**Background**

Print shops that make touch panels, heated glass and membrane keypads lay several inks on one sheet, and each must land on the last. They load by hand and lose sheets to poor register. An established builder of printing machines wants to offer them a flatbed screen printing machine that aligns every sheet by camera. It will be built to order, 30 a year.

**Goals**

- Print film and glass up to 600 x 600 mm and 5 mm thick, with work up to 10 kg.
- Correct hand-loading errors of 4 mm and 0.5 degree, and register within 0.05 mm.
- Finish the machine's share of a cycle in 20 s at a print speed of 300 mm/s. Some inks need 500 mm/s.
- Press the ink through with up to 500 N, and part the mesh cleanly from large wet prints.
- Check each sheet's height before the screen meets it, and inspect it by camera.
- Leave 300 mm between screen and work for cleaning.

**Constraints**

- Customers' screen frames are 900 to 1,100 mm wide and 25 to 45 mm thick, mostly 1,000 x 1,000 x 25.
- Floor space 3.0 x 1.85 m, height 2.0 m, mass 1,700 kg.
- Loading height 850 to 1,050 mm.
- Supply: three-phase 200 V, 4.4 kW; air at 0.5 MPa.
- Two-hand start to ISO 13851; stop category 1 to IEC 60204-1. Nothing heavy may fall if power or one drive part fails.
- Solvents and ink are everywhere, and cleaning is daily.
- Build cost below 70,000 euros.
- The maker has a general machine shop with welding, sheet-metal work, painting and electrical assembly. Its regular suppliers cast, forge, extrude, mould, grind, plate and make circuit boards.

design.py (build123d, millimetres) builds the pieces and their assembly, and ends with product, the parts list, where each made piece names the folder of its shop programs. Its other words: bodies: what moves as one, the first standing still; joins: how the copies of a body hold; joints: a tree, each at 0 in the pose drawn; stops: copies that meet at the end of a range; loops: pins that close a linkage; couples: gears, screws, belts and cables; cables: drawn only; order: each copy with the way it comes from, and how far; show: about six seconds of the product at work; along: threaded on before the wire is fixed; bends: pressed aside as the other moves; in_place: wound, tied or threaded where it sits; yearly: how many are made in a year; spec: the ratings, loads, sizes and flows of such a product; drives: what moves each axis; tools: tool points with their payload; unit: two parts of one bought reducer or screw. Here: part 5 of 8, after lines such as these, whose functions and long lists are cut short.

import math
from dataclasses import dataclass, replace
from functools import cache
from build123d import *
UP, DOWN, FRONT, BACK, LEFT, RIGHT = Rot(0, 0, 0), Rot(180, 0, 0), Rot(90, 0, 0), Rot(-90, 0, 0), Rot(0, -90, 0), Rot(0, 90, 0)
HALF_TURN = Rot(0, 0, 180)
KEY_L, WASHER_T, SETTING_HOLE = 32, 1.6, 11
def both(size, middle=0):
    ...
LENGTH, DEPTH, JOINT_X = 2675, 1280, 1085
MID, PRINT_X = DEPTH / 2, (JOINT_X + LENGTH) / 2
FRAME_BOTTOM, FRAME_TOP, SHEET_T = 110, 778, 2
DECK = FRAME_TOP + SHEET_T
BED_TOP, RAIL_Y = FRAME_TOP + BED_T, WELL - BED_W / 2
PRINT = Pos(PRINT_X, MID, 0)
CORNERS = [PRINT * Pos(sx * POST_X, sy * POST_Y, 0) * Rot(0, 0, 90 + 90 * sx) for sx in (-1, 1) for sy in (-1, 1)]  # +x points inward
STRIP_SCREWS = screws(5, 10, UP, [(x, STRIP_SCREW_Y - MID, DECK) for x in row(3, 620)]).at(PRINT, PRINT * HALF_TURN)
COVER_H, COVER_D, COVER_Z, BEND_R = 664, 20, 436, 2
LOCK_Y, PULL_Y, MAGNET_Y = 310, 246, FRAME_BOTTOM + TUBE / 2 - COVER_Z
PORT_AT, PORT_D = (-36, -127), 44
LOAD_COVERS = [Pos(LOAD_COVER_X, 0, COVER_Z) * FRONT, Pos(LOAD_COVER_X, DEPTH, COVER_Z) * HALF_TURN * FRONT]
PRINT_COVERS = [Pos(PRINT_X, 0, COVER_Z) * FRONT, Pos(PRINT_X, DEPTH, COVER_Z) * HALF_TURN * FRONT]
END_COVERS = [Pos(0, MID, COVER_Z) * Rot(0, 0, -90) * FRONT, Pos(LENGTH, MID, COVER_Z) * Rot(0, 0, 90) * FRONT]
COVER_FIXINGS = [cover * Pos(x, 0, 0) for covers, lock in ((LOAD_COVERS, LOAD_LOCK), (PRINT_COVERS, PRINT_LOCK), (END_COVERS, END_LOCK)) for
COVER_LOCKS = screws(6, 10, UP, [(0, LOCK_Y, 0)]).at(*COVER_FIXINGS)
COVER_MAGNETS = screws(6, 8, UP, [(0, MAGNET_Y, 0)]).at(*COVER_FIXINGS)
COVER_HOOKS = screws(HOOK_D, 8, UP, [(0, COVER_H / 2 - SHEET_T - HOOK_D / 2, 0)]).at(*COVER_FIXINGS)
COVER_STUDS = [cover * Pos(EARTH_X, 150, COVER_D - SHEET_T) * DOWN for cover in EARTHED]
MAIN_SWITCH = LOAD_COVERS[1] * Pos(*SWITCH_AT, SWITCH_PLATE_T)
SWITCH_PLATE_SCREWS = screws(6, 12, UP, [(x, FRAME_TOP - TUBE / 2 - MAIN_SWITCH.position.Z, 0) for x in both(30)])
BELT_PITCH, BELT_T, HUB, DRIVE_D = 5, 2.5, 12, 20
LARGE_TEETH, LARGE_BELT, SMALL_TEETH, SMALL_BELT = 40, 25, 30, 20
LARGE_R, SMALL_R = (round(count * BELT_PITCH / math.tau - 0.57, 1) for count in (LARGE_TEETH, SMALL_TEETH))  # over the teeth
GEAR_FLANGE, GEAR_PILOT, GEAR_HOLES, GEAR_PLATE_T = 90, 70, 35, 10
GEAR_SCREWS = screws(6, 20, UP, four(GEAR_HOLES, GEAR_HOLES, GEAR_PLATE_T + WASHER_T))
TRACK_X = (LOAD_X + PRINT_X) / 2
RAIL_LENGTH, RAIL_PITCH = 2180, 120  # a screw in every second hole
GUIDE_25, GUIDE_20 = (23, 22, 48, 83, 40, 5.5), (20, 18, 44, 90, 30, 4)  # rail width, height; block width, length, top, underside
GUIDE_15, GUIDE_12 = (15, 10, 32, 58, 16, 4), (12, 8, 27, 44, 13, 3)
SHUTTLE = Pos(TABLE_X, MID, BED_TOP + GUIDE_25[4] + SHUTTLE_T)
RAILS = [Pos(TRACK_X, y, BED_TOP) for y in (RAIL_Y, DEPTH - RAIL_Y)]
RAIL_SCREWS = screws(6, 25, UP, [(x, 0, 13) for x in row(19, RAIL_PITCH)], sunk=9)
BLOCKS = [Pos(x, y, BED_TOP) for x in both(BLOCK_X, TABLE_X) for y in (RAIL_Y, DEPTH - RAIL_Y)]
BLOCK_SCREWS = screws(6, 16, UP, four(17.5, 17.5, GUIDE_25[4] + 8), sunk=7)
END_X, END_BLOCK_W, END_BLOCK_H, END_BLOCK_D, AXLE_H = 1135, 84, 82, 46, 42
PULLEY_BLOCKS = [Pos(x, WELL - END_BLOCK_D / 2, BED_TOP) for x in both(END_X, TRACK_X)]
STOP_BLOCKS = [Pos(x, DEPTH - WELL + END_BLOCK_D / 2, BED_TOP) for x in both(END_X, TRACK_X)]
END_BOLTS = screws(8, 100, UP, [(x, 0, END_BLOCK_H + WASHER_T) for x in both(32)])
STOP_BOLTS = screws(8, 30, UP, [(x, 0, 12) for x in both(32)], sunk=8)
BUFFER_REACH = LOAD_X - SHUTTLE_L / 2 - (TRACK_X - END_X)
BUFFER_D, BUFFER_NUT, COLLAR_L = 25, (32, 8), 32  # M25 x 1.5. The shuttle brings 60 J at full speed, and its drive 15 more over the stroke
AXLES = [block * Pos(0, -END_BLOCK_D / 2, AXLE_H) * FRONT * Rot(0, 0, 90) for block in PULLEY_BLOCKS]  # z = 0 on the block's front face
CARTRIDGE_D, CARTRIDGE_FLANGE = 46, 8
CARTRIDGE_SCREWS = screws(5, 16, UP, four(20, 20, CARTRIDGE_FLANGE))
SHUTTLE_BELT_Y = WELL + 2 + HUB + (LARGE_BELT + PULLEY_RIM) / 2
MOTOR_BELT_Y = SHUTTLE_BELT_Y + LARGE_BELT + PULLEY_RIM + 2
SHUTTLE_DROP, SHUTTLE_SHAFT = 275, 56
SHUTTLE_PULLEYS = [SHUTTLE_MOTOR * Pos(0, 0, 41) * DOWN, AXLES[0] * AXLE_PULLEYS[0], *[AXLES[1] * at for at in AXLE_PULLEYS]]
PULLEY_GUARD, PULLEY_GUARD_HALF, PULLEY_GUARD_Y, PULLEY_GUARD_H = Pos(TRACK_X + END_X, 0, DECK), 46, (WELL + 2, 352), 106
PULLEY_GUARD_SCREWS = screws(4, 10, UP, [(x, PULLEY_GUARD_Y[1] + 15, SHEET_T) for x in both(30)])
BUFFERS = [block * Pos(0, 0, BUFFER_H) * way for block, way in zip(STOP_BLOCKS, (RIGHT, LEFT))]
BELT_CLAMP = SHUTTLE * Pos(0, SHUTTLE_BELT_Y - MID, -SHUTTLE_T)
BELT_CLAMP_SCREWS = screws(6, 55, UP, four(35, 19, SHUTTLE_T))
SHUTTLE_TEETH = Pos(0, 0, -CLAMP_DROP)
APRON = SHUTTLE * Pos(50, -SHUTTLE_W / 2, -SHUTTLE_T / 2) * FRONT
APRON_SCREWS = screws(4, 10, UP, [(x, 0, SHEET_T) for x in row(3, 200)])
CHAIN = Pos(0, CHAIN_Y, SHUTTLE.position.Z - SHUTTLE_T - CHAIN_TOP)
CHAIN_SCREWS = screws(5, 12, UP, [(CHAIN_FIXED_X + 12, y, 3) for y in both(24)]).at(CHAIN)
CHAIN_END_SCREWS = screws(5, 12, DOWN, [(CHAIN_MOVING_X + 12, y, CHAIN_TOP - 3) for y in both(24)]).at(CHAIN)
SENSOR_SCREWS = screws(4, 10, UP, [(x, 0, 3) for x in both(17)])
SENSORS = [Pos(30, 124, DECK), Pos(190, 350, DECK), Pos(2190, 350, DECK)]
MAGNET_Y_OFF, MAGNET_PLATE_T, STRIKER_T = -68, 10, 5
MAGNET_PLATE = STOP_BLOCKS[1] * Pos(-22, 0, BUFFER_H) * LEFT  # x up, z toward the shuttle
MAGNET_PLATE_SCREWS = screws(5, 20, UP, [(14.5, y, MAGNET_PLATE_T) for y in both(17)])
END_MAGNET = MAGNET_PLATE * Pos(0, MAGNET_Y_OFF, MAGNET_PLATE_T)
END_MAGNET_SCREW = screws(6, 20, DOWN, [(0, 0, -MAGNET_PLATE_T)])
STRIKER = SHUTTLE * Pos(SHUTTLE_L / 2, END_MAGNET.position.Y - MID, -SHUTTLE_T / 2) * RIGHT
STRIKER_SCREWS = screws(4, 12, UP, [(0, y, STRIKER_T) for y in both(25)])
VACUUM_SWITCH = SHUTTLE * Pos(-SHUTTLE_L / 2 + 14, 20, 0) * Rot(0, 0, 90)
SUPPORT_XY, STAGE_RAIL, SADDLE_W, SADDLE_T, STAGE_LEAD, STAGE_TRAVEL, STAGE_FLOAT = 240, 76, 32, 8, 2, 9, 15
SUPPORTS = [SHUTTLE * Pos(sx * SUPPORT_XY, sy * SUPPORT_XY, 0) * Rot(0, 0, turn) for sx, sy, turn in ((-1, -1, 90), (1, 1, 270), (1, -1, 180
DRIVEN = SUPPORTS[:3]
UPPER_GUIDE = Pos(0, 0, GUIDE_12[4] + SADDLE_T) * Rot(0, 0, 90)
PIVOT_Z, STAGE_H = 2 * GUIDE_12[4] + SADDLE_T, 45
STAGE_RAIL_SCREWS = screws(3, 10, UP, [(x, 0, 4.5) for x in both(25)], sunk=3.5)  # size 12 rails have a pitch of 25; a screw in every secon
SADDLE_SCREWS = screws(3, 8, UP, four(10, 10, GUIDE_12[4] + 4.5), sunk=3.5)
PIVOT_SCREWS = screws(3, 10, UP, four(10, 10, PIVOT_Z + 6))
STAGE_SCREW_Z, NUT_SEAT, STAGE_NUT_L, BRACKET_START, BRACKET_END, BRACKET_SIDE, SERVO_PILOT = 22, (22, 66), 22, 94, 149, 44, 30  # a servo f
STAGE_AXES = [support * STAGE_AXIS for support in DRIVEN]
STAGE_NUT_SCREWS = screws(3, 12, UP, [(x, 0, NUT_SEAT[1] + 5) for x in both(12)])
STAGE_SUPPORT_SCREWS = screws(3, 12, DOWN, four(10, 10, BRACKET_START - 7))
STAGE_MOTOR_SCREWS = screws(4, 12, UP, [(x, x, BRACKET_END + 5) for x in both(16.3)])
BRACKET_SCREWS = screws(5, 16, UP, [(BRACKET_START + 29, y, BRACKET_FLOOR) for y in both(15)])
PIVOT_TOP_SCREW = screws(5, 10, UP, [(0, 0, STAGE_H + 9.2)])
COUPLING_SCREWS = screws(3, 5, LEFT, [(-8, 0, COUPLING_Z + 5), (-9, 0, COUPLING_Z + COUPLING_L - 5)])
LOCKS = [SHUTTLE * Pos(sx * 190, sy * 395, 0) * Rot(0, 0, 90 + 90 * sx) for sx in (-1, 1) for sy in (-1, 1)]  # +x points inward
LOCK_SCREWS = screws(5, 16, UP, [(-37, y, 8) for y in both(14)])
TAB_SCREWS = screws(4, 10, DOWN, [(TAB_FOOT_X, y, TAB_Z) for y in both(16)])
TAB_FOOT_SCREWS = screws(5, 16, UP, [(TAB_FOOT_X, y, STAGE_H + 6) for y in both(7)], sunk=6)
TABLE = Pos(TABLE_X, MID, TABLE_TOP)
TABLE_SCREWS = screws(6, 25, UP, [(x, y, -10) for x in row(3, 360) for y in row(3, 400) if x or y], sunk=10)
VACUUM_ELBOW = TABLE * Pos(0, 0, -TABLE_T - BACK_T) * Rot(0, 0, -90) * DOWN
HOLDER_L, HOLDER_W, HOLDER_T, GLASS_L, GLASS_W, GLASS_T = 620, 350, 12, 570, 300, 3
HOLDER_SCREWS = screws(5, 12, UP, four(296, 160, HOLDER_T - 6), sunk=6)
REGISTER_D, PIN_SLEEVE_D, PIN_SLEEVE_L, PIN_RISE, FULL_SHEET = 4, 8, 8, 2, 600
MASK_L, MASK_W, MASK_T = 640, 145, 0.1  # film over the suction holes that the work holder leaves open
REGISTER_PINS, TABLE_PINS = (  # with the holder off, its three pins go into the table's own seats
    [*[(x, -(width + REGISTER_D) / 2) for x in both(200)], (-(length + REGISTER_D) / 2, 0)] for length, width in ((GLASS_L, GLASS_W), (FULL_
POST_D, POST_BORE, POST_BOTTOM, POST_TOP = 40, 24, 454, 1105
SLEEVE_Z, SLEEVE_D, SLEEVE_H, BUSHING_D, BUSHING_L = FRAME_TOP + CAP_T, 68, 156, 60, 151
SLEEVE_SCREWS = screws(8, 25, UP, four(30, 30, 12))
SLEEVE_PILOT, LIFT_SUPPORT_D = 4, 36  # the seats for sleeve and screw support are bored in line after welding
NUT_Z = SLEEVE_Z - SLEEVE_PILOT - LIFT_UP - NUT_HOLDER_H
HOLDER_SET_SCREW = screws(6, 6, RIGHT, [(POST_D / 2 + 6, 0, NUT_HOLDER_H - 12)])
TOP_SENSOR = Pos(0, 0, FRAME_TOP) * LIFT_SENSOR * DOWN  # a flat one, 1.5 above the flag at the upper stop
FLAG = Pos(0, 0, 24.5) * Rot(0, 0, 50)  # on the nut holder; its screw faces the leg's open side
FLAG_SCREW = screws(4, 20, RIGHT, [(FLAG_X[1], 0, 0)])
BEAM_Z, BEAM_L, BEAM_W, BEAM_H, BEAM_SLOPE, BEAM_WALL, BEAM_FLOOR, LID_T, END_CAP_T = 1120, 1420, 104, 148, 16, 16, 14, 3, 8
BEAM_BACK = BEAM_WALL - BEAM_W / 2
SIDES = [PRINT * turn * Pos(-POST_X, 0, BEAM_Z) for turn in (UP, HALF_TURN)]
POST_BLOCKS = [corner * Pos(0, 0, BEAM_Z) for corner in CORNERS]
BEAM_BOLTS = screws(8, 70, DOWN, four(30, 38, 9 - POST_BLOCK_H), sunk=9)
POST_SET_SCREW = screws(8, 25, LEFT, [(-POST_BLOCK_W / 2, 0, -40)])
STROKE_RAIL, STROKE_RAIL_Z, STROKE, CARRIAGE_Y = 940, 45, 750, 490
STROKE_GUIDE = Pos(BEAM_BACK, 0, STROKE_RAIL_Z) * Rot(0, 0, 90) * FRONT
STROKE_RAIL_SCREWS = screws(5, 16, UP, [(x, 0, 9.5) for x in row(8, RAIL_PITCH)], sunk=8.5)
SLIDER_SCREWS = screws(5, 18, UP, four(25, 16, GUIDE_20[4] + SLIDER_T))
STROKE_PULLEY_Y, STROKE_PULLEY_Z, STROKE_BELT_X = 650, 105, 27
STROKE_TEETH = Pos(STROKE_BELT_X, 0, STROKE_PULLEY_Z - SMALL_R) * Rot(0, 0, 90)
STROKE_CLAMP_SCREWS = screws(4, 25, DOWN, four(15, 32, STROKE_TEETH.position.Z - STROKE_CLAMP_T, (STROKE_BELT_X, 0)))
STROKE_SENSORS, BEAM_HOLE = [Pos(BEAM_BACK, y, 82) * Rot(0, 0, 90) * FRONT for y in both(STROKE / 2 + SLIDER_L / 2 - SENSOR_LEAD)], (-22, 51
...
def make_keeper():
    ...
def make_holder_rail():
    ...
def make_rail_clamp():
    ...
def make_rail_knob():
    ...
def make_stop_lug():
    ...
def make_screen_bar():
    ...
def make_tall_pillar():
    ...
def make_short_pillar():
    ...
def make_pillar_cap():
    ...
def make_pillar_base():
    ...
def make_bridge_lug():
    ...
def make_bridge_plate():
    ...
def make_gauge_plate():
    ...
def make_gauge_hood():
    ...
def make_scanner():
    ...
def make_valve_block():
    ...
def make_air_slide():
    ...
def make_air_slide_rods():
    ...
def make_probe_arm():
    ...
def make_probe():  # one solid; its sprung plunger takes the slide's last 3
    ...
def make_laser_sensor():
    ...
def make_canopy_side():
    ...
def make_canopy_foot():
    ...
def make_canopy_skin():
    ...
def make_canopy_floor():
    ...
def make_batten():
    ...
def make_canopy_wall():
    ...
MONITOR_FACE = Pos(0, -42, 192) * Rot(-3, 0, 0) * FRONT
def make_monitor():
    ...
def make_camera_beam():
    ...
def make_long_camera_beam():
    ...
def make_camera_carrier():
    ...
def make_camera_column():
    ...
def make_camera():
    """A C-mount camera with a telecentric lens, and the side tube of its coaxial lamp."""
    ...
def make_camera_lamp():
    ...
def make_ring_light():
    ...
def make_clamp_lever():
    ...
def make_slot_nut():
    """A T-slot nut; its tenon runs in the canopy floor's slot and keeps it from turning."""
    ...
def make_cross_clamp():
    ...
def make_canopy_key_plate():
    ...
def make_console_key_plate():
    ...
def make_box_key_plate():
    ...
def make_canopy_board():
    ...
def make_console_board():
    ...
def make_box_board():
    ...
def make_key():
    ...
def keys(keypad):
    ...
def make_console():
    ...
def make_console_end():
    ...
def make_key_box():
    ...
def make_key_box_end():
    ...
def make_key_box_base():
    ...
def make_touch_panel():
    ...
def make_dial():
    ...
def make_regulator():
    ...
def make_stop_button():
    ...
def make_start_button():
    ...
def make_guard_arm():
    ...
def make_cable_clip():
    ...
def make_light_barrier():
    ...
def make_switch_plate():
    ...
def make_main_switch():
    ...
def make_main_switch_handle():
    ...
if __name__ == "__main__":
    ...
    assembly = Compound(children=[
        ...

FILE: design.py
        *[at * button_screw(5, 10) for at in STRIP_SCREWS],  # Button screw M5x10
        *[at * guide_rail(GUIDE_25, RAIL_LENGTH, RAIL_SCREWS) for at in RAILS],  # Shuttle rail
        *[at * cap_screw(6, 25) for at in RAIL_SCREWS.at(*RAILS)],  # Rail screw
        *[at * guide_block(GUIDE_25, BLOCK_SCREWS) for at in BLOCKS[:2]],  # Shuttle block
        *[at * guide_block(GUIDE_25, BLOCK_SCREWS) for at in BLOCKS[2:]],  # Shuttle block
        *[at * make_pulley_block() for at in PULLEY_BLOCKS],  # Pulley block
        *[at * DOWN * ring(8.4, 16, WASHER_T) for at in END_BOLTS.at(*PULLEY_BLOCKS)],  # Washer M8
        *[at * cap_screw(8, 100) for at in END_BOLTS.at(*PULLEY_BLOCKS)],  # Pulley block bolt
        *[at * make_stop_block() for at in [STOP_BLOCKS[0], STOP_BLOCKS[1] * HALF_TURN]],  # Stop block
        *[at * cap_screw(8, 30) for at in STOP_BOLTS.at(*STOP_BLOCKS)],  # Stop block bolt
        MAGNET_PLATE * make_magnet_plate(),  # Magnet plate-1
        *[at * cap_screw(5, 20) for at in MAGNET_PLATE_SCREWS.at(MAGNET_PLATE)],  # Cap screw M5x20
        END_MAGNET * make_end_magnet(),  # End magnet-1
        *[at * cap_screw(6, 20) for at in END_MAGNET_SCREW.at(END_MAGNET)],  # Cap screw M6x20
        *[at * make_shock_absorber() for at in BUFFERS],  # Shock absorber
        *[at * Pos(0, 0, -30) * nut(BUFFER_D, *BUFFER_NUT) for at in BUFFERS],  # Buffer nut
        *[at * Pos(0, 0, z) * nut(BUFFER_D, *BUFFER_NUT) for at, z in zip(BUFFERS, (22, 22 + MAGNET_PLATE_T))],  # Buffer nut
        *[at * Pos(0, 0, BUFFER_REACH - COLLAR_L - BUFFER_NUT[1]) * nut(BUFFER_D, *BUFFER_NUT) for at in BUFFERS],  # Buffer nut
        *[at * Pos(0, 0, BUFFER_REACH - COLLAR_L) * make_stop_collar() for at in BUFFERS],  # Stop collar
        *[at * make_cartridge() for at in AXLES],  # Cartridge
        *[at * Pos(0, 0, -END_BLOCK_D - 2) * ring(DRIVE_D, 28, END_BLOCK_D + 2 + CARTRIDGE_FLANGE) for at in AXLES],  # Cartridge ring
        *[at * cap_screw(5, 16) for at in CARTRIDGE_SCREWS.at(*AXLES)],  # Cartridge screw
        AXLES[0] * make_idler_axle(),  # Idler axle-1
        AXLES[1] * make_drive_axle(),  # Drive axle-1
        *[at * key_in(LARGE_BELT) * loose_key(DRIVE_D) for at in SHUTTLE_PULLEYS[1:]],  # Large key
        *[at * pulley(LARGE_TEETH, LARGE_R, LARGE_BELT, DRIVE_D) for at in SHUTTLE_PULLEYS[1:3]],  # Large pulley
        SHUTTLE_PULLEYS[3] * pulley(LARGE_TEETH, LARGE_R, LARGE_BELT, DRIVE_D),  # Large pulley-4
        *[at * set_screw(5, 5) for at in pulley_screw(LARGE_BELT, DRIVE_D).at(*SHUTTLE_PULLEYS[1:])],  # Pulley screw
        Pos(TRACK_X + END_X, MOTOR_BELT_Y, BED_TOP + AXLE_H) * FRONT * belt(LARGE_BELT, [(0, y, LARGE_R) for y in (0, -SHUTTLE_DROP)]),  # Motor belt-1
        SENSORS[0] * make_beam_sensor(),  # Beam sensor-1
        *[at * sensor(58) for at in SENSORS[1:]],  # Limit sensor
        *[at * button_screw(4, 10) for at in SENSOR_SCREWS.at(*SENSORS)],  # Button screw M4x10
        *[Pos(*hole, DECK) * grommet(SMALL_HOLE) for hole in (*SENSOR_HOLES, KEY_BOX_HOLE, *BARRIER_HOLES, MAGNET_HOLE)],  # Small grommet
        Pos(*CHAIN_HOLE, CHAIN.position.Z) * grommet(LARGE_HOLE),  # Large grommet-1
        *[Pos(*hole, DECK) * grommet(LARGE_HOLE) for hole in (CONSOLE_HOLE, HEAD_HOLE, BRIDGE_HOLE)],  # Large grommet
        CHAIN * make_cable_chain(),  # Cable chain-1
        *[at * button_screw(5, 12) for at in CHAIN_SCREWS],  # Button screw M5x12
        *[at * Pos(0, 0, -3 - SHEET_T) * DOWN * nut(5, 8, 4.7) for at in CHAIN_SCREWS],  # Chain nut
        SHUTTLE * make_shuttle_plate(),  # Shuttle plate-1
        CHAIN * make_chain_bracket(),  # Chain bracket-1
        *[at * button_screw(5, 12) for at in CHAIN_END_SCREWS],  # Button screw M5x12
        BELT_CLAMP * make_belt_block(),  # Belt block-1
        BELT_CLAMP * SHUTTLE_TEETH * tooth_plate(50, LARGE_BELT, BELT_CLAMP_SCREWS.within(SHUTTLE_TEETH)),  # Wide tooth plate-1
        BELT_CLAMP * make_belt_plate(),  # Belt plate-1
        *[at * cap_screw(6, 55) for at in BELT_CLAMP_SCREWS.at(BELT_CLAMP)],  # Belt clamp screw
        *[at * cap_screw(6, 16) for at in BLOCK_SCREWS.at(*BLOCKS)],  # Cap screw M6x16
        Pos(TRACK_X, SHUTTLE_BELT_Y, BED_TOP + AXLE_H) * FRONT * belt(LARGE_BELT, [(x, 0, LARGE_R) for x in both(END_X)]),  # Shuttle belt-1
        PULLEY_GUARD * make_pulley_guard(),  # Pulley guard-1
        *[PULLEY_GUARD * Pos(x, 0, 0) * make_guard_end() for x in both(PULLEY_GUARD_HALF + SHEET_T / 2)],  # Guard end
        *[at * button_screw(4, 10) for at in PULLEY_GUARD_SCREWS.at(PULLEY_GUARD)],  # Button screw M4x10
        *[at * guide_rail(GUIDE_12, STAGE_RAIL, STAGE_RAIL_SCREWS) for at in SUPPORTS],  # Lower rail
        *[at * guide_block(GUIDE_12, SADDLE_SCREWS) for at in SUPPORTS],  # Lower block
        *[at * cap_screw(3, 10) for at in STAGE_RAIL_SCREWS.at(*SUPPORTS)],  # Stage rail screw
        *[at * make_saddle() for at in SUPPORTS],  # Saddle
        *[at * cap_screw(3, 8) for at in SADDLE_SCREWS.at(*SUPPORTS)],  # Saddle screw
        *[at * UPPER_GUIDE * guide_rail(GUIDE_12, STAGE_RAIL, STAGE_RAIL_SCREWS) for at in SUPPORTS],  # Upper rail
        *[at * UPPER_GUIDE * guide_block(GUIDE_12, SADDLE_SCREWS) for at in SUPPORTS],  # Upper block
        *[at * cap_screw(3, 10) for at in STAGE_RAIL_SCREWS.at(UPPER_GUIDE).at(*SUPPORTS)],  # Stage rail screw
        *[at * make_pivot() for at in SUPPORTS],  # Pivot
        *[at * cap_screw(3, 10) for at in PIVOT_SCREWS.at(*SUPPORTS)],  # Pivot screw
        *[at * make_stage_screw() for at in STAGE_AXES],  # Stage screw
        *[at * make_stage_nut() for at in STAGE_AXES],  # Stage nut
        *[at * cap_screw(3, 12) for at in STAGE_NUT_SCREWS.at(Rot(0, 0, 90)).at(*STAGE_AXES)],  # Stage nut screw
        *[at * make_stage_bracket() for at in DRIVEN],  # Stage bracket
        *[at * Pos(0, 0, BRACKET_START) * DOWN * support_unit(28, 7, 22, 13, 11, STAGE_SUPPORT_SCREWS.within(Pos(0, 0, BRACKET_START) * DOWN)) for at in STAGE_AXES],  # Stage support
        *[at * Pos(0, 0, BRACKET_START - 7) * ring(6, 11, 20.5) for at in STAGE_AXES],  # Stage support ring
        *[at * cap_screw(3, 12) for at in STAGE_SUPPORT_SCREWS.at(*STAGE_AXES)],  # Stage support screw
        *[at * cap_screw(5, 16) for at in BRACKET_SCREWS.at(*DRIVEN)],  # Cap screw M5x16
        *[at * Pos(0, 0, BRACKET_START + 13.5) * nut(6, 10, 3.2) for at in STAGE_AXES],  # Stage lock nut
        *[at * make_coupling() for at in STAGE_AXES],  # Coupling
        *[at * make_stage_servo() for at in STAGE_AXES],  # Stage servo
        *[at * Pos(0, 0, BRACKET_END) * DOWN * motor_shaft(8, -44.9, 24) for at in STAGE_AXES],  # Stage servo shaft
        *[at * cap_screw(4, 12) for at in STAGE_MOTOR_SCREWS.at(*STAGE_AXES)],  # Stage servo screw
        *[at * set_screw(3, 5) for at in COUPLING_SCREWS.at(*STAGE_AXES)],  # Coupling screw
        STRIKER * make_striker(),  # Striker-1
        *[at * button_screw(4, 12) for at in STRIKER_SCREWS.at(STRIKER)],  # Striker screw
        *[at * make_stage_lock() for at in LOCKS],  # Stage lock
        *[at * cap_screw(5, 16) for at in LOCK_SCREWS.at(*LOCKS)],  # Cap screw M5x16
        *[at * make_tab_foot() for at in LOCKS],  # Tab foot
        *[at * make_lock_tab() for at in LOCKS],  # Lock tab
        *[at * cap_screw(4, 10) for at in TAB_SCREWS.at(*LOCKS)],  # Tab screw
        VACUUM_SWITCH * sensor(36),  # Vacuum switch-1
        *[at * button_screw(4, 10) for at in SENSOR_SCREWS.at(VACUUM_SWITCH)],  # Button screw M4x10
        APRON * make_apron(),  # Apron-1
        *[at * button_screw(4, 10) for at in APRON_SCREWS.at(APRON)],  # Button screw M4x10
        TABLE * make_table_back(),  # Table back-1
        *[at * Pos(0, 0, STAGE_H) * ring(17.2, 28, 8) for at in SUPPORTS],  # Pivot bearing
        *[at * Pos(0, 0, STAGE_H) * ring(12, 17.1, 8) for at in SUPPORTS],  # Pivot bearing ring
        VACUUM_ELBOW * make_vacuum_elbow(),  # Vacuum elbow-1
        *[at * cap_screw(5, 16) for at in TAB_FOOT_SCREWS.at(*LOCKS)],  # Cap screw M5x16
        *[at * Pos(0, 0, STAGE_H + 8) * ring(5.3, 15, 1.2) for at in SUPPORTS],  # Pivot washer
        *[at * button_screw(5, 10) for at in PIVOT_TOP_SCREW.at(*SUPPORTS)],  # Button screw M5x10
        TABLE * make_table_top(),  # Table top-1
        *[at * cap_screw(6, 25) for at in TABLE_SCREWS.at(TABLE)],  # Cap screw M6x25
        TABLE * make_work_holder(),  # Work holder-1
        *[at * cap_screw(5, 12) for at in HOLDER_SCREWS.at(TABLE)],  # Work holder screw
        *[TABLE * Pos(0, y, 0) * slab(MASK_L, MASK_W, MASK_T) for y in both((HOLDER_W + MASK_W) / 2)],  # Masking film
        *[TABLE * Pos(x, y, HOLDER_T - PIN_SLEEVE_L) * make_register_pin() for x, y in REGISTER_PINS],  # Register pin
        TABLE * Pos(0, 0, HOLDER_T) * slab(GLASS_L, GLASS_W, GLASS_T),  # Glass sheet-1
        *[corner * Pos(0, 0, SLEEVE_Z) * make_sleeve() for corner in CORNERS],  # Sleeve
        *[corner * Pos(0, 0, SLEEVE_Z - SLEEVE_PILOT) * ring(POST_D + 0.06, BUSHING_D, BUSHING_L) for corner in CORNERS],  # Ball bushing
        *[at * cap_screw(8, 25) for at in SLEEVE_SCREWS.at(*[corner * Pos(0, 0, SLEEVE_Z) for corner in CORNERS])],  # Sleeve screw
        *[corner * Pos(0, 0, POST_BOTTOM) * make_post() for corner in CORNERS],  # Post
        *[at * set_screw(6, 6) for at in HOLDER_SET_SCREW.at(*[corner * Pos(0, 0, NUT_Z) for corner in CORNERS])],  # Holder set screw
        *[at * make_post_block() for at in POST_BLOCKS],  # Post block
        *[at * set_screw(8, 25) for at in POST_SET_SCREW.at(*POST_BLOCKS)],  # Post set screw
        *[at * make_hinge_lug() for at in POST_BLOCKS[::2]],  # Hinge lug

        *[at * cap_screw(6, 16) for at in LUG_SCREWS.at(*POST_BLOCKS[::2])],  # Cap screw M6x16
        *[at * make_rest_lug() for at in POST_BLOCKS[1::2]],  # Rest lug
        *[at * cap_screw(6, 16) for at in REST_LUG_SCREWS.at(*POST_BLOCKS[1::2])],  # Cap screw M6x16
        *[at * set_screw(8, REST_SCREW.length) for at in REST_SCREW.at(*POST_BLOCKS[1::2])],  # Rest screw
        *[at * Pos(ARM_X, 0, REST_Z - REST_GAP - REST_T) * DOWN * nut(8, 13, 4) for at in POST_BLOCKS[1::2]],  # Stop nut
        PEEL_BAR * make_peel_bar(),  # Peel bar-1
        *[at * make_peel_arm() for at in ARMS],  # Peel arm
        *[at * cap_screw(8, 35) for at in PEEL_BAR_SCREWS.at(PEEL_BAR)],  # Peel bar screw
        *[at * Pos(0, 0, HINGE_FLOAT + HINGE_FLANGE) * DOWN * flanged_bush(12.02, HINGE_BUSH_D, ARM_T - HINGE_FLANGE, 24, HINGE_FLANGE) for at in HINGES],  # Hinge bush
        PEEL_BAR * make_peel_lug(),  # Peel lug-1
        *[at * cap_screw(6, 60) for at in PEEL_LUG_SCREWS.at(PEEL_BAR)],  # Peel lug screw
        TRIM_X * trim_base(False),  # Cross stage-1
        TRIM_X * trim_slide(False),  # Cross stage slide-1
        TRIM_X * Pos(0, -73, 6) * FRONT * make_trim_knob(),  # Cross stage knob-1
        ARMS[1] * make_trim_riser(),  # Trim riser-1
        *[at * cap_screw(5, 30) for at in TRIM_FOOT_SCREWS.at(*ARMS)],  # Trim foot screw
        *[at * trim_base(True) for at in TRIMS_Y],  # Trim stage
        *[at * trim_slide(True) for at in TRIMS_Y],  # Trim stage slide
        *[at * Pos(0, -88, 6) * FRONT * make_trim_knob() for at in TRIMS_Y],  # Trim stage knob
        *[at * cap_screw(5, 12) for at in TRIM_SCREWS.at(*TRIMS_Y)],  # Trim screw
        *[HINGES[0] * Pos(0, 0, z) * ring(12.1, 24, HINGE_FLOAT) for z in (0, HINGE_FLOAT + HINGE_FLANGE + ARM_T + 0.1)],  # Hinge washer
        *[at * shoulder_screw(12, 2 * HINGE_FLOAT + HINGE_FLANGE + ARM_T + 0.1, 10, LUG_T) for at in HINGES],  # Hinge pin
        *[at * make_holder_rail() for at in HOLDER_RAILS],  # Holder rail
        *[at * make_rail_clamp() for at in RAIL_CLAMPS],  # Rail clamp
        *[at * cap_screw(6, 25) for at in RAIL_CLAMP_SCREWS.at(*RAIL_CLAMPS)],  # Cap screw M6x25
        Pos(PRINT_X, 0, MASTER_Z) * make_front_bar(),  # Front bar-1
        Pos(PRINT_X, MASTER_REAR, MASTER_Z) * make_rear_bar(),  # Rear bar-1
        *[at * turn * make_rail_knob() for at, turn in zip(RAIL_KNOB.at(*RAIL_CLAMPS[:2]), (UP, HALF_TURN))],  # Rail knob
        *[at * knob_screw(8, RAIL_KNOB.length, 22, 14) for at in RAIL_KNOB.at(*RAIL_CLAMPS[2:])],  # Rear rail knob
        *[at * make_stop_lug() for at in SCREEN_STOPS],  # Stop lug
        *[at * cap_screw(5, 16) for at in STOP_LUG_SCREWS.at(*SCREEN_STOPS)],  # Cap screw M5x16
        *[at * set_screw(8, SCREEN_STOP.length) for at in SCREEN_STOP.at(*SCREEN_STOPS)],  # Screen stop
        *[at * Pos(RAIL_HOLE_X, STOP_LUG_Y[1], 0) * BACK * nut(8, 13, 4) for at in SCREEN_STOPS],  # Stop nut
        *[arm * Pos(0, 0, MASTER_Z) * shoulder_screw(10, MASTER_H + 0.1, 8, 8) for arm in ARMS],  # Trim pin
        *[at * make_keeper() for at in ARMS],  # Keeper
        *[at * cap_screw(6, 45) for at in KEEPER_SCREWS.at(*ARMS)],  # Keeper screw
        *[at * knob_screw(8, KEEPER_KNOB.length, 30, 16) for at in KEEPER_KNOB.at(*ARMS)],  # Keeper knob
        *[PRINT * Rot(0, 0, turn) * Pos(0, (SCREEN_W - SCREEN) / 2, MESH_Z + MESH_T + SCREEN_H / 2) * make_screen_bar() for turn in range(0, 360, 90)],  # Screen bar
        PRINT * Pos(0, 0, MESH_Z) * slab(SCREEN, SCREEN, MESH_T),  # Mesh-1
        *[at * knob_screw(8, FRAME_CLAMPS.length, 36, 13) for at in FRONT_CLAMPS],  # Frame clamp
        *[at * Pos(0, 0, REAR_CLAMP_L - FRAME_CLAMPS.length) * set_screw(8, REAR_CLAMP_L) for at in REAR_CLAMPS],  # Rear frame clamp
        *[at * make_beam() for at in SIDES],  # Beam
        *[side * STROKE_GUIDE * guide_rail(GUIDE_20, STROKE_RAIL, STROKE_RAIL_SCREWS) for side in SIDES],  # Stroke rail
        *[at * cap_screw(5, 16) for at in STROKE_RAIL_SCREWS.at(STROKE_GUIDE).at(*SIDES)],  # Stroke rail screw
        *[end * STROKE_GUIDE * guide_block(GUIDE_20, SLIDER_SCREWS) for end in CARRIAGE_ENDS],  # Stroke block
        *[at * make_bumper_block() for at in BUMPERS.at(*SIDES)],  # Bumper block
        *[at * cap_screw(5, 50) for at in BUMPER_BLOCK_SCREWS.at(*BUMPERS.at(*SIDES))],  # Bumper block screw
        *[at * make_bumper() for at in BUMPERS.at(*SIDES)],  # Bumper
        *[at * make_idler_stud() for at in IDLER_ENDS],  # Idler stud
        *[at * Pos(0, 0, STROKE_BELT_X - BEAM_BACK) * pulley(SMALL_TEETH, SMALL_R, SMALL_BELT, 12, 0) for at in IDLER_ENDS],  # Idler pulley
        *[at * cap_screw(6, 16) for at in FLANGE_BEARING_SCREWS.at(*IDLER_ENDS)],  # Cap screw M6x16
        *[SIDES[0] * at * sensor(26) for at in STROKE_SENSORS],  # Stroke sensor
        *[at * button_screw(4, 10) for at in SENSOR_SCREWS.at(*STROKE_SENSORS).at(SIDES[0])],  # Button screw M4x10
        CORNERS[0] * TOP_SENSOR * sensor(26),  # Stroke sensor-3
        *[at * button_screw(4, 10) for at in SENSOR_SCREWS.at(CORNERS[0] * TOP_SENSOR)],  # Button screw M4x10
        *[at * cap_screw(8, 70) for at in BEAM_BOLTS.at(*POST_BLOCKS)],  # Beam bolt
        TIE * make_tie_bar(),  # Tie bar-1
        ACTUATOR * make_peel_actuator(),  # Peel actuator-1
        ACTUATOR * make_peel_rod(),  # Peel rod-1
        *[at * cap_screw(6, 20) for at in ACTUATOR_SCREWS.at(ACTUATOR)],  # Cap screw M6x20
        *[at * cap_screw(8, 60) for at in TIE_SCREWS.at(TIE)],  # Tie screw
        ACTUATOR * Pos(PEEL_LUG_X - 0.2, 0, PEEL_EYE) * RIGHT * shoulder_screw(10, LUG_T + 0.5, 8, 12),  # Peel pin-1
        *[at * make_slider() for at in CARRIAGE_ENDS],  # Slider
        *[end * STROKE_TEETH * tooth_plate(40, SMALL_BELT, STROKE_CLAMP_SCREWS.within(STROKE_TEETH)) for end in CARRIAGE_ENDS],  # Narrow tooth plate
        *[at * make_stroke_clamp() for at in CARRIAGE_ENDS],  # Stroke clamp
        *[at * cap_screw(4, 25) for at in STROKE_CLAMP_SCREWS.at(*CARRIAGE_ENDS)],  # Cap screw M4x25
        *[at * cap_screw(5, 18) for at in SLIDER_SCREWS.at(STROKE_GUIDE).at(*CARRIAGE_ENDS)],  # Slider screw
        CROSS_SHAFT * make_cross_shaft(),  # Cross shaft-1
        STUBS[0] * make_short_stub(),  # Short stub-1
        STUBS[1] * make_long_stub(),  # Long stub-1
        STROKE_PULLEYS[0] * key_in(SMALL_BELT) * loose_key(DRIVE_D),  # Large key-4
        STROKE_PULLEYS[0] * pulley(SMALL_TEETH, SMALL_R, SMALL_BELT, DRIVE_D),  # Motor pulley-3
        *[at * key_in(SMALL_BELT) * loose_key(DRIVE_D) for at in STROKE_PULLEYS[1:3]],  # Large key
        *[at * pulley(SMALL_TEETH, SMALL_R, SMALL_BELT, DRIVE_D) for at in STROKE_PULLEYS[1:3]],  # Motor pulley
        *[at * set_screw(5, 5) for at in pulley_screw(SMALL_BELT, DRIVE_D).at(*STROKE_PULLEYS[:3])],  # Pulley screw
        *[at * make_flange_bearing() for at in SHAFT_ENDS],  # Flange bearing
        *[at * make_flange_bearing_ring() for at in SHAFT_ENDS],  # Flange bearing ring
        *[at * set_screw(4, 5) for at in BEARING_SET_SCREW.at(*SHAFT_ENDS)],  # Bearing set screw
        *[at * cap_screw(6, 16) for at in FLANGE_BEARING_SCREWS.at(*SHAFT_ENDS)],  # Cap screw M6x16
        MID_BEARING * make_flange_bearing(),  # Flange bearing-3
        MID_BEARING * make_flange_bearing_ring(),  # Flange bearing ring-3
        *[at * set_screw(4, 5) for at in BEARING_SET_SCREW.at(MID_BEARING)],  # Bearing set screw
        *[at * cap_screw(6, 16) for at in FLANGE_BEARING_SCREWS.at(MID_BEARING)],  # Cap screw M6x16
        *[side * Pos(STROKE_BELT_X, 0, STROKE_PULLEY_Z) * RIGHT * belt(SMALL_BELT, [(0, y, SMALL_R) for y in both(STROKE_PULLEY_Y)]) for side in SIDES],  # Stroke belt
        *[at * make_beam_lid() for at in LIDS],  # Beam lid
        *[at * button_screw(4, 10) for at in LID_SCREWS.at(SIDES[0])],  # Button screw M4x10
        *[at * button_screw(4, 10) for at in RIGHT_LID_SCREWS],  # Button screw M4x10
        *[side * turn * make_end_cap() for side in SIDES for turn in (UP, Pos(0, BEAM_L + END_CAP_T, 0))],  # End cap
        *[at * button_screw(4, 16) for at in END_CAP_SCREWS.at(*SIDES)],  # End cap screw
        *[at * button_screw(4, 16) for at in REAR_CAP_SCREWS.at(*SIDES)],  # End cap screw
        DRIVE * make_housing_back(),  # Housing back-1
        *[at * cap_screw(4, 20) for at in HOUSING_SCREWS.at(DRIVE)],  # Cap screw M4x20
        DRIVE * make_housing_floor(),  # Housing floor-1
        *[at * button_screw(4, 10) for at in HOUSING_FLOOR_SCREWS.at(DRIVE)],  # Button screw M4x10
        DRIVE * make_housing_face(),  # Housing face-1
        *[at * Pos(0, 0, -WASHER_T - GEAR_PLATE_T) * DOWN * make_housing_spacer() for at in HOUSING_TIES.at(DRIVE)],  # Housing spacer
        *[at * DOWN * ring(8.4, 16, WASHER_T) for at in HOUSING_TIES.at(DRIVE)],  # Washer M8
        *[at * cap_screw(8, HOUSING_L) for at in HOUSING_TIES.at(DRIVE)],  # Housing tie
        DRIVE * STROKE_MOTOR * geared_servo(250, GEAR_SCREWS),  # Geared servo-2
        DRIVE * STROKE_MOTOR * motor_shaft(DRIVE_D, -59.9, SHUTTLE_SHAFT, 40),  # Geared servo shaft-2
        *[at * DOWN * ring(6.4, 18, WASHER_T) for at in GEAR_SCREWS.at(DRIVE * STROKE_MOTOR)],  # Large washer
        *[at * cap_screw(6, 20) for at in GEAR_SCREWS.at(DRIVE * STROKE_MOTOR)],  # Cap screw M6x20
        STROKE_PULLEYS[3] * pulley(SMALL_TEETH, SMALL_R, SMALL_BELT, DRIVE_D),  # Motor pulley-6
        *[at * set_screw(5, 5) for at in pulley_screw(SMALL_BELT, DRIVE_D).at(STROKE_PULLEYS[3])],  # Pulley screw
        DRIVE * Pos(DRIVE_BELT_X, 0, 0) * RIGHT * belt(SMALL_BELT, [(0, 0, SMALL_R), (-STROKE_MOTOR_Z, STROKE_MOTOR_Y, SMALL_R)]),  # Drive belt-1
        DRIVE * make_housing_hood(),  # Housing hood-1
        *[at * button_screw(4, 12) for at in HOOD_SCREWS[0].at(DRIVE)],  # Hood screw
        *[at * button_screw(4, 12) for at in HOOD_SCREWS[1].at(DRIVE)],  # Hood screw
        *[at * knob_screw(4, 12, 10, 10) for at in HOOD_THUMB_SCREW.at(DRIVE)],  # Hood thumb screw
        *[at * make_knob_guard() for at in GUARDS],  # Knob guard
        *[at * cap_screw(8, 16) for at in GUARD_SCREWS.at(*GUARDS)],  # Guard screw
        *[at * make_cheek() for at in CARRIAGE_ENDS],  # Cheek
        *[at * cap_screw(6, 20) for at in CHEEK_SCREWS.at(*CARRIAGE_ENDS)],  # Cap screw M6x20
        *[end * at * Pos(0, 0, -10) * dowel(CHEEK_PIN_D, 20) for end in CARRIAGE_ENDS for at in CHEEK_PINS],  # Cheek pin
        *[end * Pos(0, y, 0) * make_wing() for end in CARRIAGE_ENDS for y in (0, 2 * CHEEK_HALF + WING_T)],  # Wing
        BARS[0] * make_blade_bar(),  # Blade bar-1
        BARS[1] * make_blade_bar(),  # Blade bar-2
        *[at * make_guide_rod() for at in GUIDE_RODS],  # Guide rod
        *[at * DOWN * ring(6.4, 18, WASHER_T) for at in ROD_SCREW.at(*GUIDE_RODS)],  # Large washer
        *[at * cap_screw(6, 12) for at in ROD_SCREW.at(*GUIDE_RODS)],  # Rod screw
        *[bar * Pos(x, 0, 0) * make_blade_hanger() for bar in BARS for x in both(HANGER_X)],  # Blade hanger
        *[at * cap_screw(6, 50) for at in HANGER_SCREW.at(*[bar * Pos(x, 0, 0) for bar in BARS for x in both(HANGER_X)])],  # Hanger screw
        *[at * make_cylinder_ledge() for at in CARRIAGE_ENDS],  # Cylinder ledge
        *[end * at * make_blade_guide() for end in CARRIAGE_ENDS for at in BLADE_GUIDES],  # Blade guide
        *[at * cap_screw(5, 20) for at in GUIDE_SCREWS.at(*BLADE_GUIDES).at(*CARRIAGE_ENDS)],  # Cap screw M5x20
        *[at * make_upright() for at in CARRIAGE_ENDS],  # Upright
        *[at * cap_screw(6, 30) for at in UPRIGHT_SCREWS.at(*CARRIAGE_ENDS)],  # Upright screw
        Pos(PRINT_X, CARRIAGE_Y, BEAM_Z + TIE_ROD_Z) * make_tie_rod(),  # Tie rod-1
        *[at * cap_screw(6, 40) for at in TIE_ROD_SCREW.at(*CARRIAGE_ENDS)],  # Tie rod screw
        *[at * make_blade_cylinder() for at in CYLINDERS],  # Blade cylinder
        *[at * make_blade_rod() for at in CYLINDERS],  # Blade rod
        *[at * make_depth_nut() for at in DEPTH_STOPS],  # Depth nut
        *[at * Pos(0, 0, DEPTH_NUT_H) * make_depth_knob() for at in DEPTH_STOPS],  # Depth knob
        *[at * make_knob_lock() for at in KNOB_LOCK.at(DEPTH_STOPS[3])],  # Knob lock
        *[at * make_bar_knob() for at in BAR_KNOBS.at(BARS[0])],  # Bar knob
        *[at * Pos(0, 0, LEDGE_Z[0] - 8) * nut(22, 30, 8) for at in CYLINDERS],  # Cylinder nut
        *[at * cap_screw(6, 50) for at in BAR_SCREW.at(*CYLINDERS)],  # Bar screw
        *[at * make_blade_jaw() for at in JAWS],  # Blade jaw
        *[at * DOWN * ring(6.4, 12, WASHER_T) for at in BLADE_SCREWS.at(*SWIVELS)],  # Blade washer
        *[at * cap_screw(6, 30) for at in BLADE_SCREWS.at(*SWIVELS)],  # Blade screw
        *[at * knob_screw(6, JAW_KNOB.length, 22, 14) for at in JAW_KNOB.at(*JAWS)],  # Jaw knob
        BARS[0] * BLADE * make_flood_bar(),  # Flood bar-1
        BARS[1] * BLADE * make_squeegee_holder(),  # Squeegee holder-1
        BARS[1] * BLADE * make_squeegee(),  # Squeegee-1
        BARS[1] * BLADE * make_squeegee_strip(),  # Squeegee strip-1
        *[at * button_screw(5, 25) for at in RUBBER_SCREWS.at(BARS[1] * BLADE)],  # Squeegee screw
        *[at * cap_screw(6, 25) for at in WING_SCREWS[0].at(*CARRIAGE_ENDS)],  # Wing screw
        *[at * cap_screw(6, 25) for at in WING_SCREWS[1].at(*CARRIAGE_ENDS)],  # Wing screw
        SIDES[0] * TRAY * make_hose_tray(),  # Hose tray-1
        *[at * button_screw(4, 10) for at in TRAY_SCREWS.at(SIDES[0] * TRAY)],  # Button screw M4x10
        CARRIAGE_ENDS[0] * HOSE_ARM * make_hose_arm(),  # Hose arm-1
        *[at * cap_screw(5, 16) for at in HOSE_ARM_SCREWS.at(CARRIAGE_ENDS[0] * HOSE_ARM)],  # Cap screw M5x16
        *[at * make_hose_clamp() for at in HOSE_CLAMPS],  # Hose clamp
        *[at * cap_screw(4, 20) for at in HOSE_CLAMP_SCREWS.at(*HOSE_CLAMPS)],  # Cap screw M4x20
        Location() * make_lead_shelf(),  # Lead shelf-1
        *[at * button_screw(5, 10) for at in LEAD_SHELF_SCREWS],  # Button screw M5x10
        Location() * make_lead_hanger(),  # Lead hanger-1
        *[at * button_screw(6, 12) for at in LEAD_HANGER_SCREWS],  # Button screw M6x12
        *[at * make_pillar_base() for at in PILLAR_BASES],  # Pillar base
        *[Pos(PILLAR_X, y, DECK + BASE_T) * make_tall_pillar() for y in both(MID - PILLAR_D / 2, MID)],  # Tall pillar
        *[Pos(PILLAR_X, y, DECK + BASE_T) * make_short_pillar() for y in both(MID - 1.5 * PILLAR_D, MID)],  # Short pillar
        *[Pos(PILLAR_X, MID + s * (MID - y), z) * make_pillar_cap() for s in (-1, 1) for y, z in ((PILLAR_D / 2, BRIDGE_Z[1] - 4), (1.5 * PILLAR_D, BRIDGE_Z[0]))],  # Pillar cap
        *[at * make_bridge_lug() for at in [Pos(BRIDGE_X + BRIDGE_T, PILLAR_D, BRIDGE_Z[0]), Pos(BRIDGE_X + BRIDGE_T + BASE_T, DEPTH - PILLAR_D, BRIDGE_Z[0]) * HALF_TURN]],  # Bridge lug
        *[at * cap_screw(6, 25) for at in PILLAR_BOLTS],  # Cap screw M6x25
        BRIDGE * make_bridge_plate(),  # Bridge plate-1
        *[at * Pos(0, 0, -2.5) * ring(13, 24, 2.5) for at in BRIDGE_BOLTS.at(BRIDGE)],  # Bridge washer
        *[at * cap_screw(12, 35) for at in BRIDGE_BOLTS.at(BRIDGE)],  # Bridge bolt
        GAUGE * make_gauge_plate(),  # Gauge plate-1
        *[at * make_scanner() for at in SCANNERS],  # Scanner
        VALVE_BLOCK * make_valve_block(),  # Valve block-1
        AIR_SLIDE * make_air_slide(),  # Air slide-1
        AIR_SLIDE * make_air_slide_rods(),  # Air slide rods-1
        *[at * cap_screw(5, 20) for at in UNIT_SCREWS.at(*SCANNERS, VALVE_BLOCK, AIR_SLIDE)],  # Unit screw
        PROBE_ARM * make_probe_arm(),  # Probe arm-1
        *[at * cap_screw(5, 20) for at in PROBE_ARM_SCREWS.at(PROBE_ARM)],  # Cap screw M5x20
        PROBE_ARM * Pos(*PROBE_AT, 0) * make_probe(),  # Probe-1
        PROBE_ARM * make_laser_sensor(),  # Laser sensor-1
        *[at * cap_screw(4, 20) for at in LASER_SCREWS.at(PROBE_ARM)],  # Cap screw M4x20
        *[at * cap_screw(4, 20) for at in FLAG_SCREW.at(CORNERS[0] * Pos(0, 0, NUT_Z) * FLAG)],  # Cap screw M4x20
        GAUGE * make_gauge_hood(),  # Gauge hood-1
        *[at * button_screw(4, 10) for at in GAUGE_HOOD_SCREWS[0].at(GAUGE)],  # Gauge hood screw
        *[at * button_screw(4, 10) for at in GAUGE_HOOD_SCREWS[1].at(GAUGE)],  # Gauge hood screw
        *[at * clinch_nut(4) for at in behind(GAUGE_FACE_SCREWS.at(GAUGE), SHEET_T)],  # Clinch nut M4
        *[at * button_screw(4, 10) for at in GAUGE_FACE_SCREWS.at(GAUGE)],  # Button screw M4x10
        *[at * cap_screw(8, 25) for at in GAUGE_SCREWS.at(GAUGE)],  # Gauge screw
        CANOPY * make_canopy_foot(),  # Canopy foot-1
        *[CANOPY * Pos(x, 0, 0) * make_canopy_side() for x in both(CANOPY_HALF + CANOPY_T / 2)],  # Canopy side
        *[CANOPY * Pos(0, 0, z) * make_batten() for z in BATTEN_Z],  # Batten
        CANOPY * make_canopy_floor(),  # Canopy floor-1
        CANOPY * make_canopy_skin(),  # Canopy skin-1
        *[at * clinch_nut(3) for at in behind(CANOPY_PAD.plate_screws.at(CANOPY_PAD.place), 2 * SHEET_T)],  # Clinch nut M3
        *[at * cap_screw(6, 25) for at in CANOPY_BOLTS.at(CANOPY)],  # Cap screw M6x25
        *[at * clinch_nut(4) for at in behind(CANOPY_TOP_SCREWS.at(CANOPY), SHEET_T)],  # Clinch nut M4
        *[at * button_screw(4, 10) for at in (*CANOPY_TOP_SCREWS.at(CANOPY), *CANOPY_FLOOR_SCREWS.at(CANOPY))],  # Button screw M4x10
        *[at * LEVER_AT * make_slot_nut() for at in CAMERAS],  # Slot nut
        CANOPY * make_canopy_wall(),  # Canopy wall-1
        *[at * button_screw(5, 10) for at in WALL_SCREWS.at(CANOPY)],  # Button screw M5x10
        CANOPY_PAD.place * make_canopy_key_plate(),  # Canopy key plate-1

        *[at * Pos(0, 0, -SHEET_T - BOARD_DEPTH - BOARD_T) * ring(3, 4.2, SHEET_T + BOARD_DEPTH) for at in CANOPY_PAD.board_screws.at(CANOPY_PAD.place)],  # Standoff
        CANOPY_PAD.place * Pos(0, 0, -BOARD_DEPTH - BOARD_T) * make_canopy_board(),  # Canopy board-1
        *[at * make_key() for at in keys(CANOPY_PAD)],  # Key
        *[at * button_screw(3, 6) for at in CANOPY_PAD.board_screws.at(CANOPY_PAD.place)],  # Board screw
        *[at * button_screw(3, 6) for at in CANOPY_PAD.plate_screws.at(CANOPY_PAD.place)],  # Key plate screw
        Pos(*MONITOR_HOLE, CANOPY_TOP) * grommet(SMALL_HOLE),  # Small grommet-8
        MONITOR * make_monitor(),  # Monitor-1
        MONITOR * MONITOR_FACE * Pos(0, 12, -3) * slab(*LCD, 2),  # Monitor screen-1
        *[at * CAMERA_Y_GUIDE * guide_rail(GUIDE_15, CAMERA_RAIL_Y, CAMERA_Y_SCREWS) for at in CAMERAS],  # Camera rail
        *[at * Rot(0, 0, 90) * guide_block(GUIDE_15, CAMERA_BEAM_SCREWS) for at in CAMERAS],  # Camera block
        *[at * cap_screw(3, 12) for at in CAMERA_Y_SCREWS.at(CAMERA_Y_GUIDE).at(*CAMERAS)],  # Camera rail screw
        CAMERAS[0] * make_camera_beam(),  # Camera beam-1
        CAMERAS[1] * make_long_camera_beam(),  # Long camera beam-1
        *[at * cap_screw(3, 22) for at in CAMERA_BEAM_SCREWS.at(*CAMERAS)],  # Camera beam screw
        CAMERAS[0] * CAMERA_X_RAILS[0] * guide_rail(GUIDE_15, CAMERA_RAILS_X[0], CAMERA_X_SCREWS[0]),  # Cross rail-1
        CAMERAS[1] * CAMERA_X_RAILS[1] * guide_rail(GUIDE_15, CAMERA_RAILS_X[1], CAMERA_X_SCREWS[1]),  # Long cross rail-1
        *[at * cap_screw(3, 12) for camera, rail, series in zip(CAMERAS, CAMERA_X_RAILS, CAMERA_X_SCREWS) for at in series.at(camera * rail)],  # Camera rail screw
        CAMERAS[0] * CAMERA_X_GUIDE * guide_block(GUIDE_15, CAMERA_BEAM_SCREWS),  # Cross block-1
        CAMERAS[1] * CAMERA_X_GUIDE * guide_block(GUIDE_15, CAMERA_BEAM_SCREWS),  # Long cross block-1
        *[at * CAMERA_X_GUIDE * make_cross_clamp() for at in CAMERAS],  # Cross clamp
        *[at * LEVER_AT * ring(6.4, 20, GUIDE_15[4]) for at in CAMERAS],  # Clamp spacer
        *[at * make_clamp_lever() for at in CAMERA_LEVER.at(*CAMERAS)],  # Clamp lever
        *[at * make_camera_carrier() for at in CAMERAS],  # Camera carrier
        *[at * make_camera_column() for at in CAMERAS],  # Camera column
        *[at * cap_screw(5, 16) for at in COLUMN_SCREWS.at(*CAMERAS)],  # Cap screw M5x16
        *[at * cap_screw(3, 16) for at in CARRIER_SCREWS.at(*CAMERAS)],  # Carrier screw
        *[at * cap_screw(3, 16) for at in CROSS_CLAMP_SCREWS.at(CAMERA_X_GUIDE).at(*CAMERAS)],  # Carrier screw
        *[at * knob_screw(4, CAMERA_KNOB.length, 14, 10) for at in CAMERA_KNOB.at(CAMERA_X_GUIDE).at(*CAMERAS)],  # Camera knob
        *[at * make_camera() for at in CAMERAS],  # Camera
        *[at * make_camera_lamp() for at in CAMERAS],  # Camera lamp
        *[at * cap_screw(4, 55) for at in CAMERA_SCREWS.at(*CAMERAS)],  # Camera screw
        *[at * make_ring_light() for at in CAMERAS],  # Ring light
        *[at * cap_screw(4, 25) for at in RING_SCREWS.at(*CAMERAS)],  # Cap screw M4x25
        Location() * make_console(),  # Console-1
        *[at * clinch_nut(3) for at in behind(CONSOLE_PAD.plate_screws.at(CONSOLE_PAD.place), 2 * SHEET_T)],  # Clinch nut M3
        *[Pos(x, 0, 0) * make_console_end() for x in (CONSOLE_X[0] + SHEET_T / 2, CONSOLE_X[1] - SHEET_T / 2)],  # Console end
        TOUCH * make_touch_panel(),  # Touch panel-1
        TOUCH * Pos(0, 0, 4) * slab(116, 86, 1.5),  # Touch screen-1
        GAUGE_DIAL * make_dial(),  # Dial-1
        *[at * Pos(0, 0, -SHEET_T) * DOWN * nut(4, 7, 3.2) for at in (*TOUCH_STUDS.at(TOUCH), *DIAL_STUDS.at(GAUGE_DIAL))],  # Stud nut
        *[at * make_regulator() for at in REGULATORS],  # Regulator
        *[at * Pos(0, 0, -SHEET_T - 5) * nut(22, 27, 5) for at in REGULATORS],  # Panel nut
        *[at * button_screw(5, 12) for at in CONSOLE_SCREWS],  # Button screw M5x12
        CONSOLE_PAD.place * make_console_key_plate(),  # Console key plate-1
        *[at * Pos(0, 0, -SHEET_T - BOARD_DEPTH - BOARD_T) * ring(3, 4.2, SHEET_T + BOARD_DEPTH) for at in CONSOLE_PAD.board_screws.at(CONSOLE_PAD.place)],  # Standoff
        CONSOLE_PAD.place * Pos(0, 0, -BOARD_DEPTH - BOARD_T) * make_console_board(),  # Console board-1
        *[at * make_key() for at in keys(CONSOLE_PAD)],  # Key
        *[at * button_screw(3, 6) for at in CONSOLE_PAD.board_screws.at(CONSOLE_PAD.place)],  # Board screw
        CONSOLE_PAD.place * Pos(*STOP_BUTTON_AT, SHEET_T) * make_stop_button(),  # Stop button-1
        CONSOLE_PAD.place * Pos(*STOP_BUTTON_AT, -5) * nut(22, 27, 5),  # Panel nut-3
        *[at * make_start_button() for at in START_BUTTONS],  # Start button
        *[at * Pos(0, 0, -SHEET_T - 5) * nut(22, 27, 5) for at in START_BUTTONS],  # Panel nut
        *[at * button_screw(3, 6) for at in CONSOLE_PAD.plate_screws.at(CONSOLE_PAD.place)],  # Key plate screw
        Location() * make_key_box(),  # Key box-1
        *[at * clinch_nut(3) for at in behind(BOX_PAD.plate_screws.at(BOX_PAD.place), 2 * SHEET_T)],  # Clinch nut M3
        Location() * make_key_box_base(),  # Key box base-1
        *[Pos(x, 0, 0) * make_key_box_end() for x in (BOX_X[0] + SHEET_T / 2, BOX_X[1] - SHEET_T / 2)],  # Key box end
        *[at * button_screw(6, 12) for at in BOX_SCREWS],  # Button screw M6x12
        BOX_PAD.place * make_box_key_plate(),  # Box key plate-1
        *[at * Pos(0, 0, -SHEET_T - BOARD_DEPTH - BOARD_T) * ring(3, 4.2, SHEET_T + BOARD_DEPTH) for at in BOX_PAD.board_screws.at(BOX_PAD.place)],  # Standoff
        BOX_PAD.place * Pos(0, 0, -BOARD_DEPTH - BOARD_T) * make_box_board(),  # Box board-1
        *[at * make_key() for at in keys(BOX_PAD)],  # Key
        *[at * button_screw(3, 6) for at in BOX_PAD.board_screws.at(BOX_PAD.place)],  # Board screw
        *[at * button_screw(3, 6) for at in BOX_PAD.plate_screws.at(BOX_PAD.place)],  # Key plate screw
        BOX_OUTLET * grommet(SMALL_HOLE),  # Small grommet-9
        *[at * make_guard_arm() for at in GUARD_ARMS],  # Guard arm
        *[at * make_light_barrier() for at in BARRIERS],  # Light barrier
        *[at * button_screw(4, 16) for at in BARRIER_SCREWS.at(*BARRIERS)],  # Barrier screw
        *[at * make_cable_clip() for at in CLIPS],  # Cable clip
        *[at * button_screw(4, 10) for at in CLIPS],  # Button screw M4x10
        *[at * button_screw(6, 20) for at in GUARD_ARM_SCREWS.at(*CORNERS[::2])],  # Guard arm screw
        *[at * make_cover_magnet() for at in COVER_MAGNETS],  # Cover magnet
        *[at * make_cover_hook() for at in COVER_HOOKS],  # Cover hook
        LOAD_COVERS[0] * make_port_cover(),  # Port cover-1
        *[at * make_earth_stud() for at in COVER_STUDS[3:4]],  # Earth stud
        *[at * Pos(0, 0, 1.5) * nut(5, 8, 4.7) for at in COVER_STUDS[3:4]],  # Earth nut
        LOAD_COVERS[1] * make_vent_cover(),  # Vent cover-1
        *[at * make_earth_stud() for at in COVER_STUDS[4:5]],  # Earth stud
        *[at * Pos(0, 0, 1.5) * nut(5, 8, 4.7) for at in COVER_STUDS[4:5]],  # Earth nut
        MAIN_SWITCH * make_switch_plate(),  # Switch plate-1
        *[at * button_screw(6, 12) for at in SWITCH_PLATE_SCREWS.at(MAIN_SWITCH)],  # Button screw M6x12
        MAIN_SWITCH * make_main_switch(),  # Main switch-1
        MAIN_SWITCH * make_main_switch_handle(),  # Main switch handle-1
        *[at * make_print_cover() for at in PRINT_COVERS],  # Print cover
        *[at * make_earth_stud() for at in COVER_STUDS[:2]],  # Earth stud
        *[at * Pos(0, 0, 1.5) * nut(5, 8, 4.7) for at in COVER_STUDS[:2]],  # Earth nut
        *[at * make_end_cover() for at in END_COVERS],  # End cover
        *[at * make_earth_stud() for at in COVER_STUDS[:1:-3]],  # Earth stud
        *[at * Pos(0, 0, 1.5) * nut(5, 8, 4.7) for at in COVER_STUDS[:1:-3]],  # Earth nut
        *[at * make_cover_lock() for at in COVER_LOCKS],  # Cover lock
        *[at * Pos(0, PULL_Y, COVER_D) * make_pull() for at in COVER_FIXINGS],  # Pull
        LOAD_COVERS[0] * Pos(*PORT_AT, COVER_D) * make_port_grommet(),  # Port grommet-1
    ])
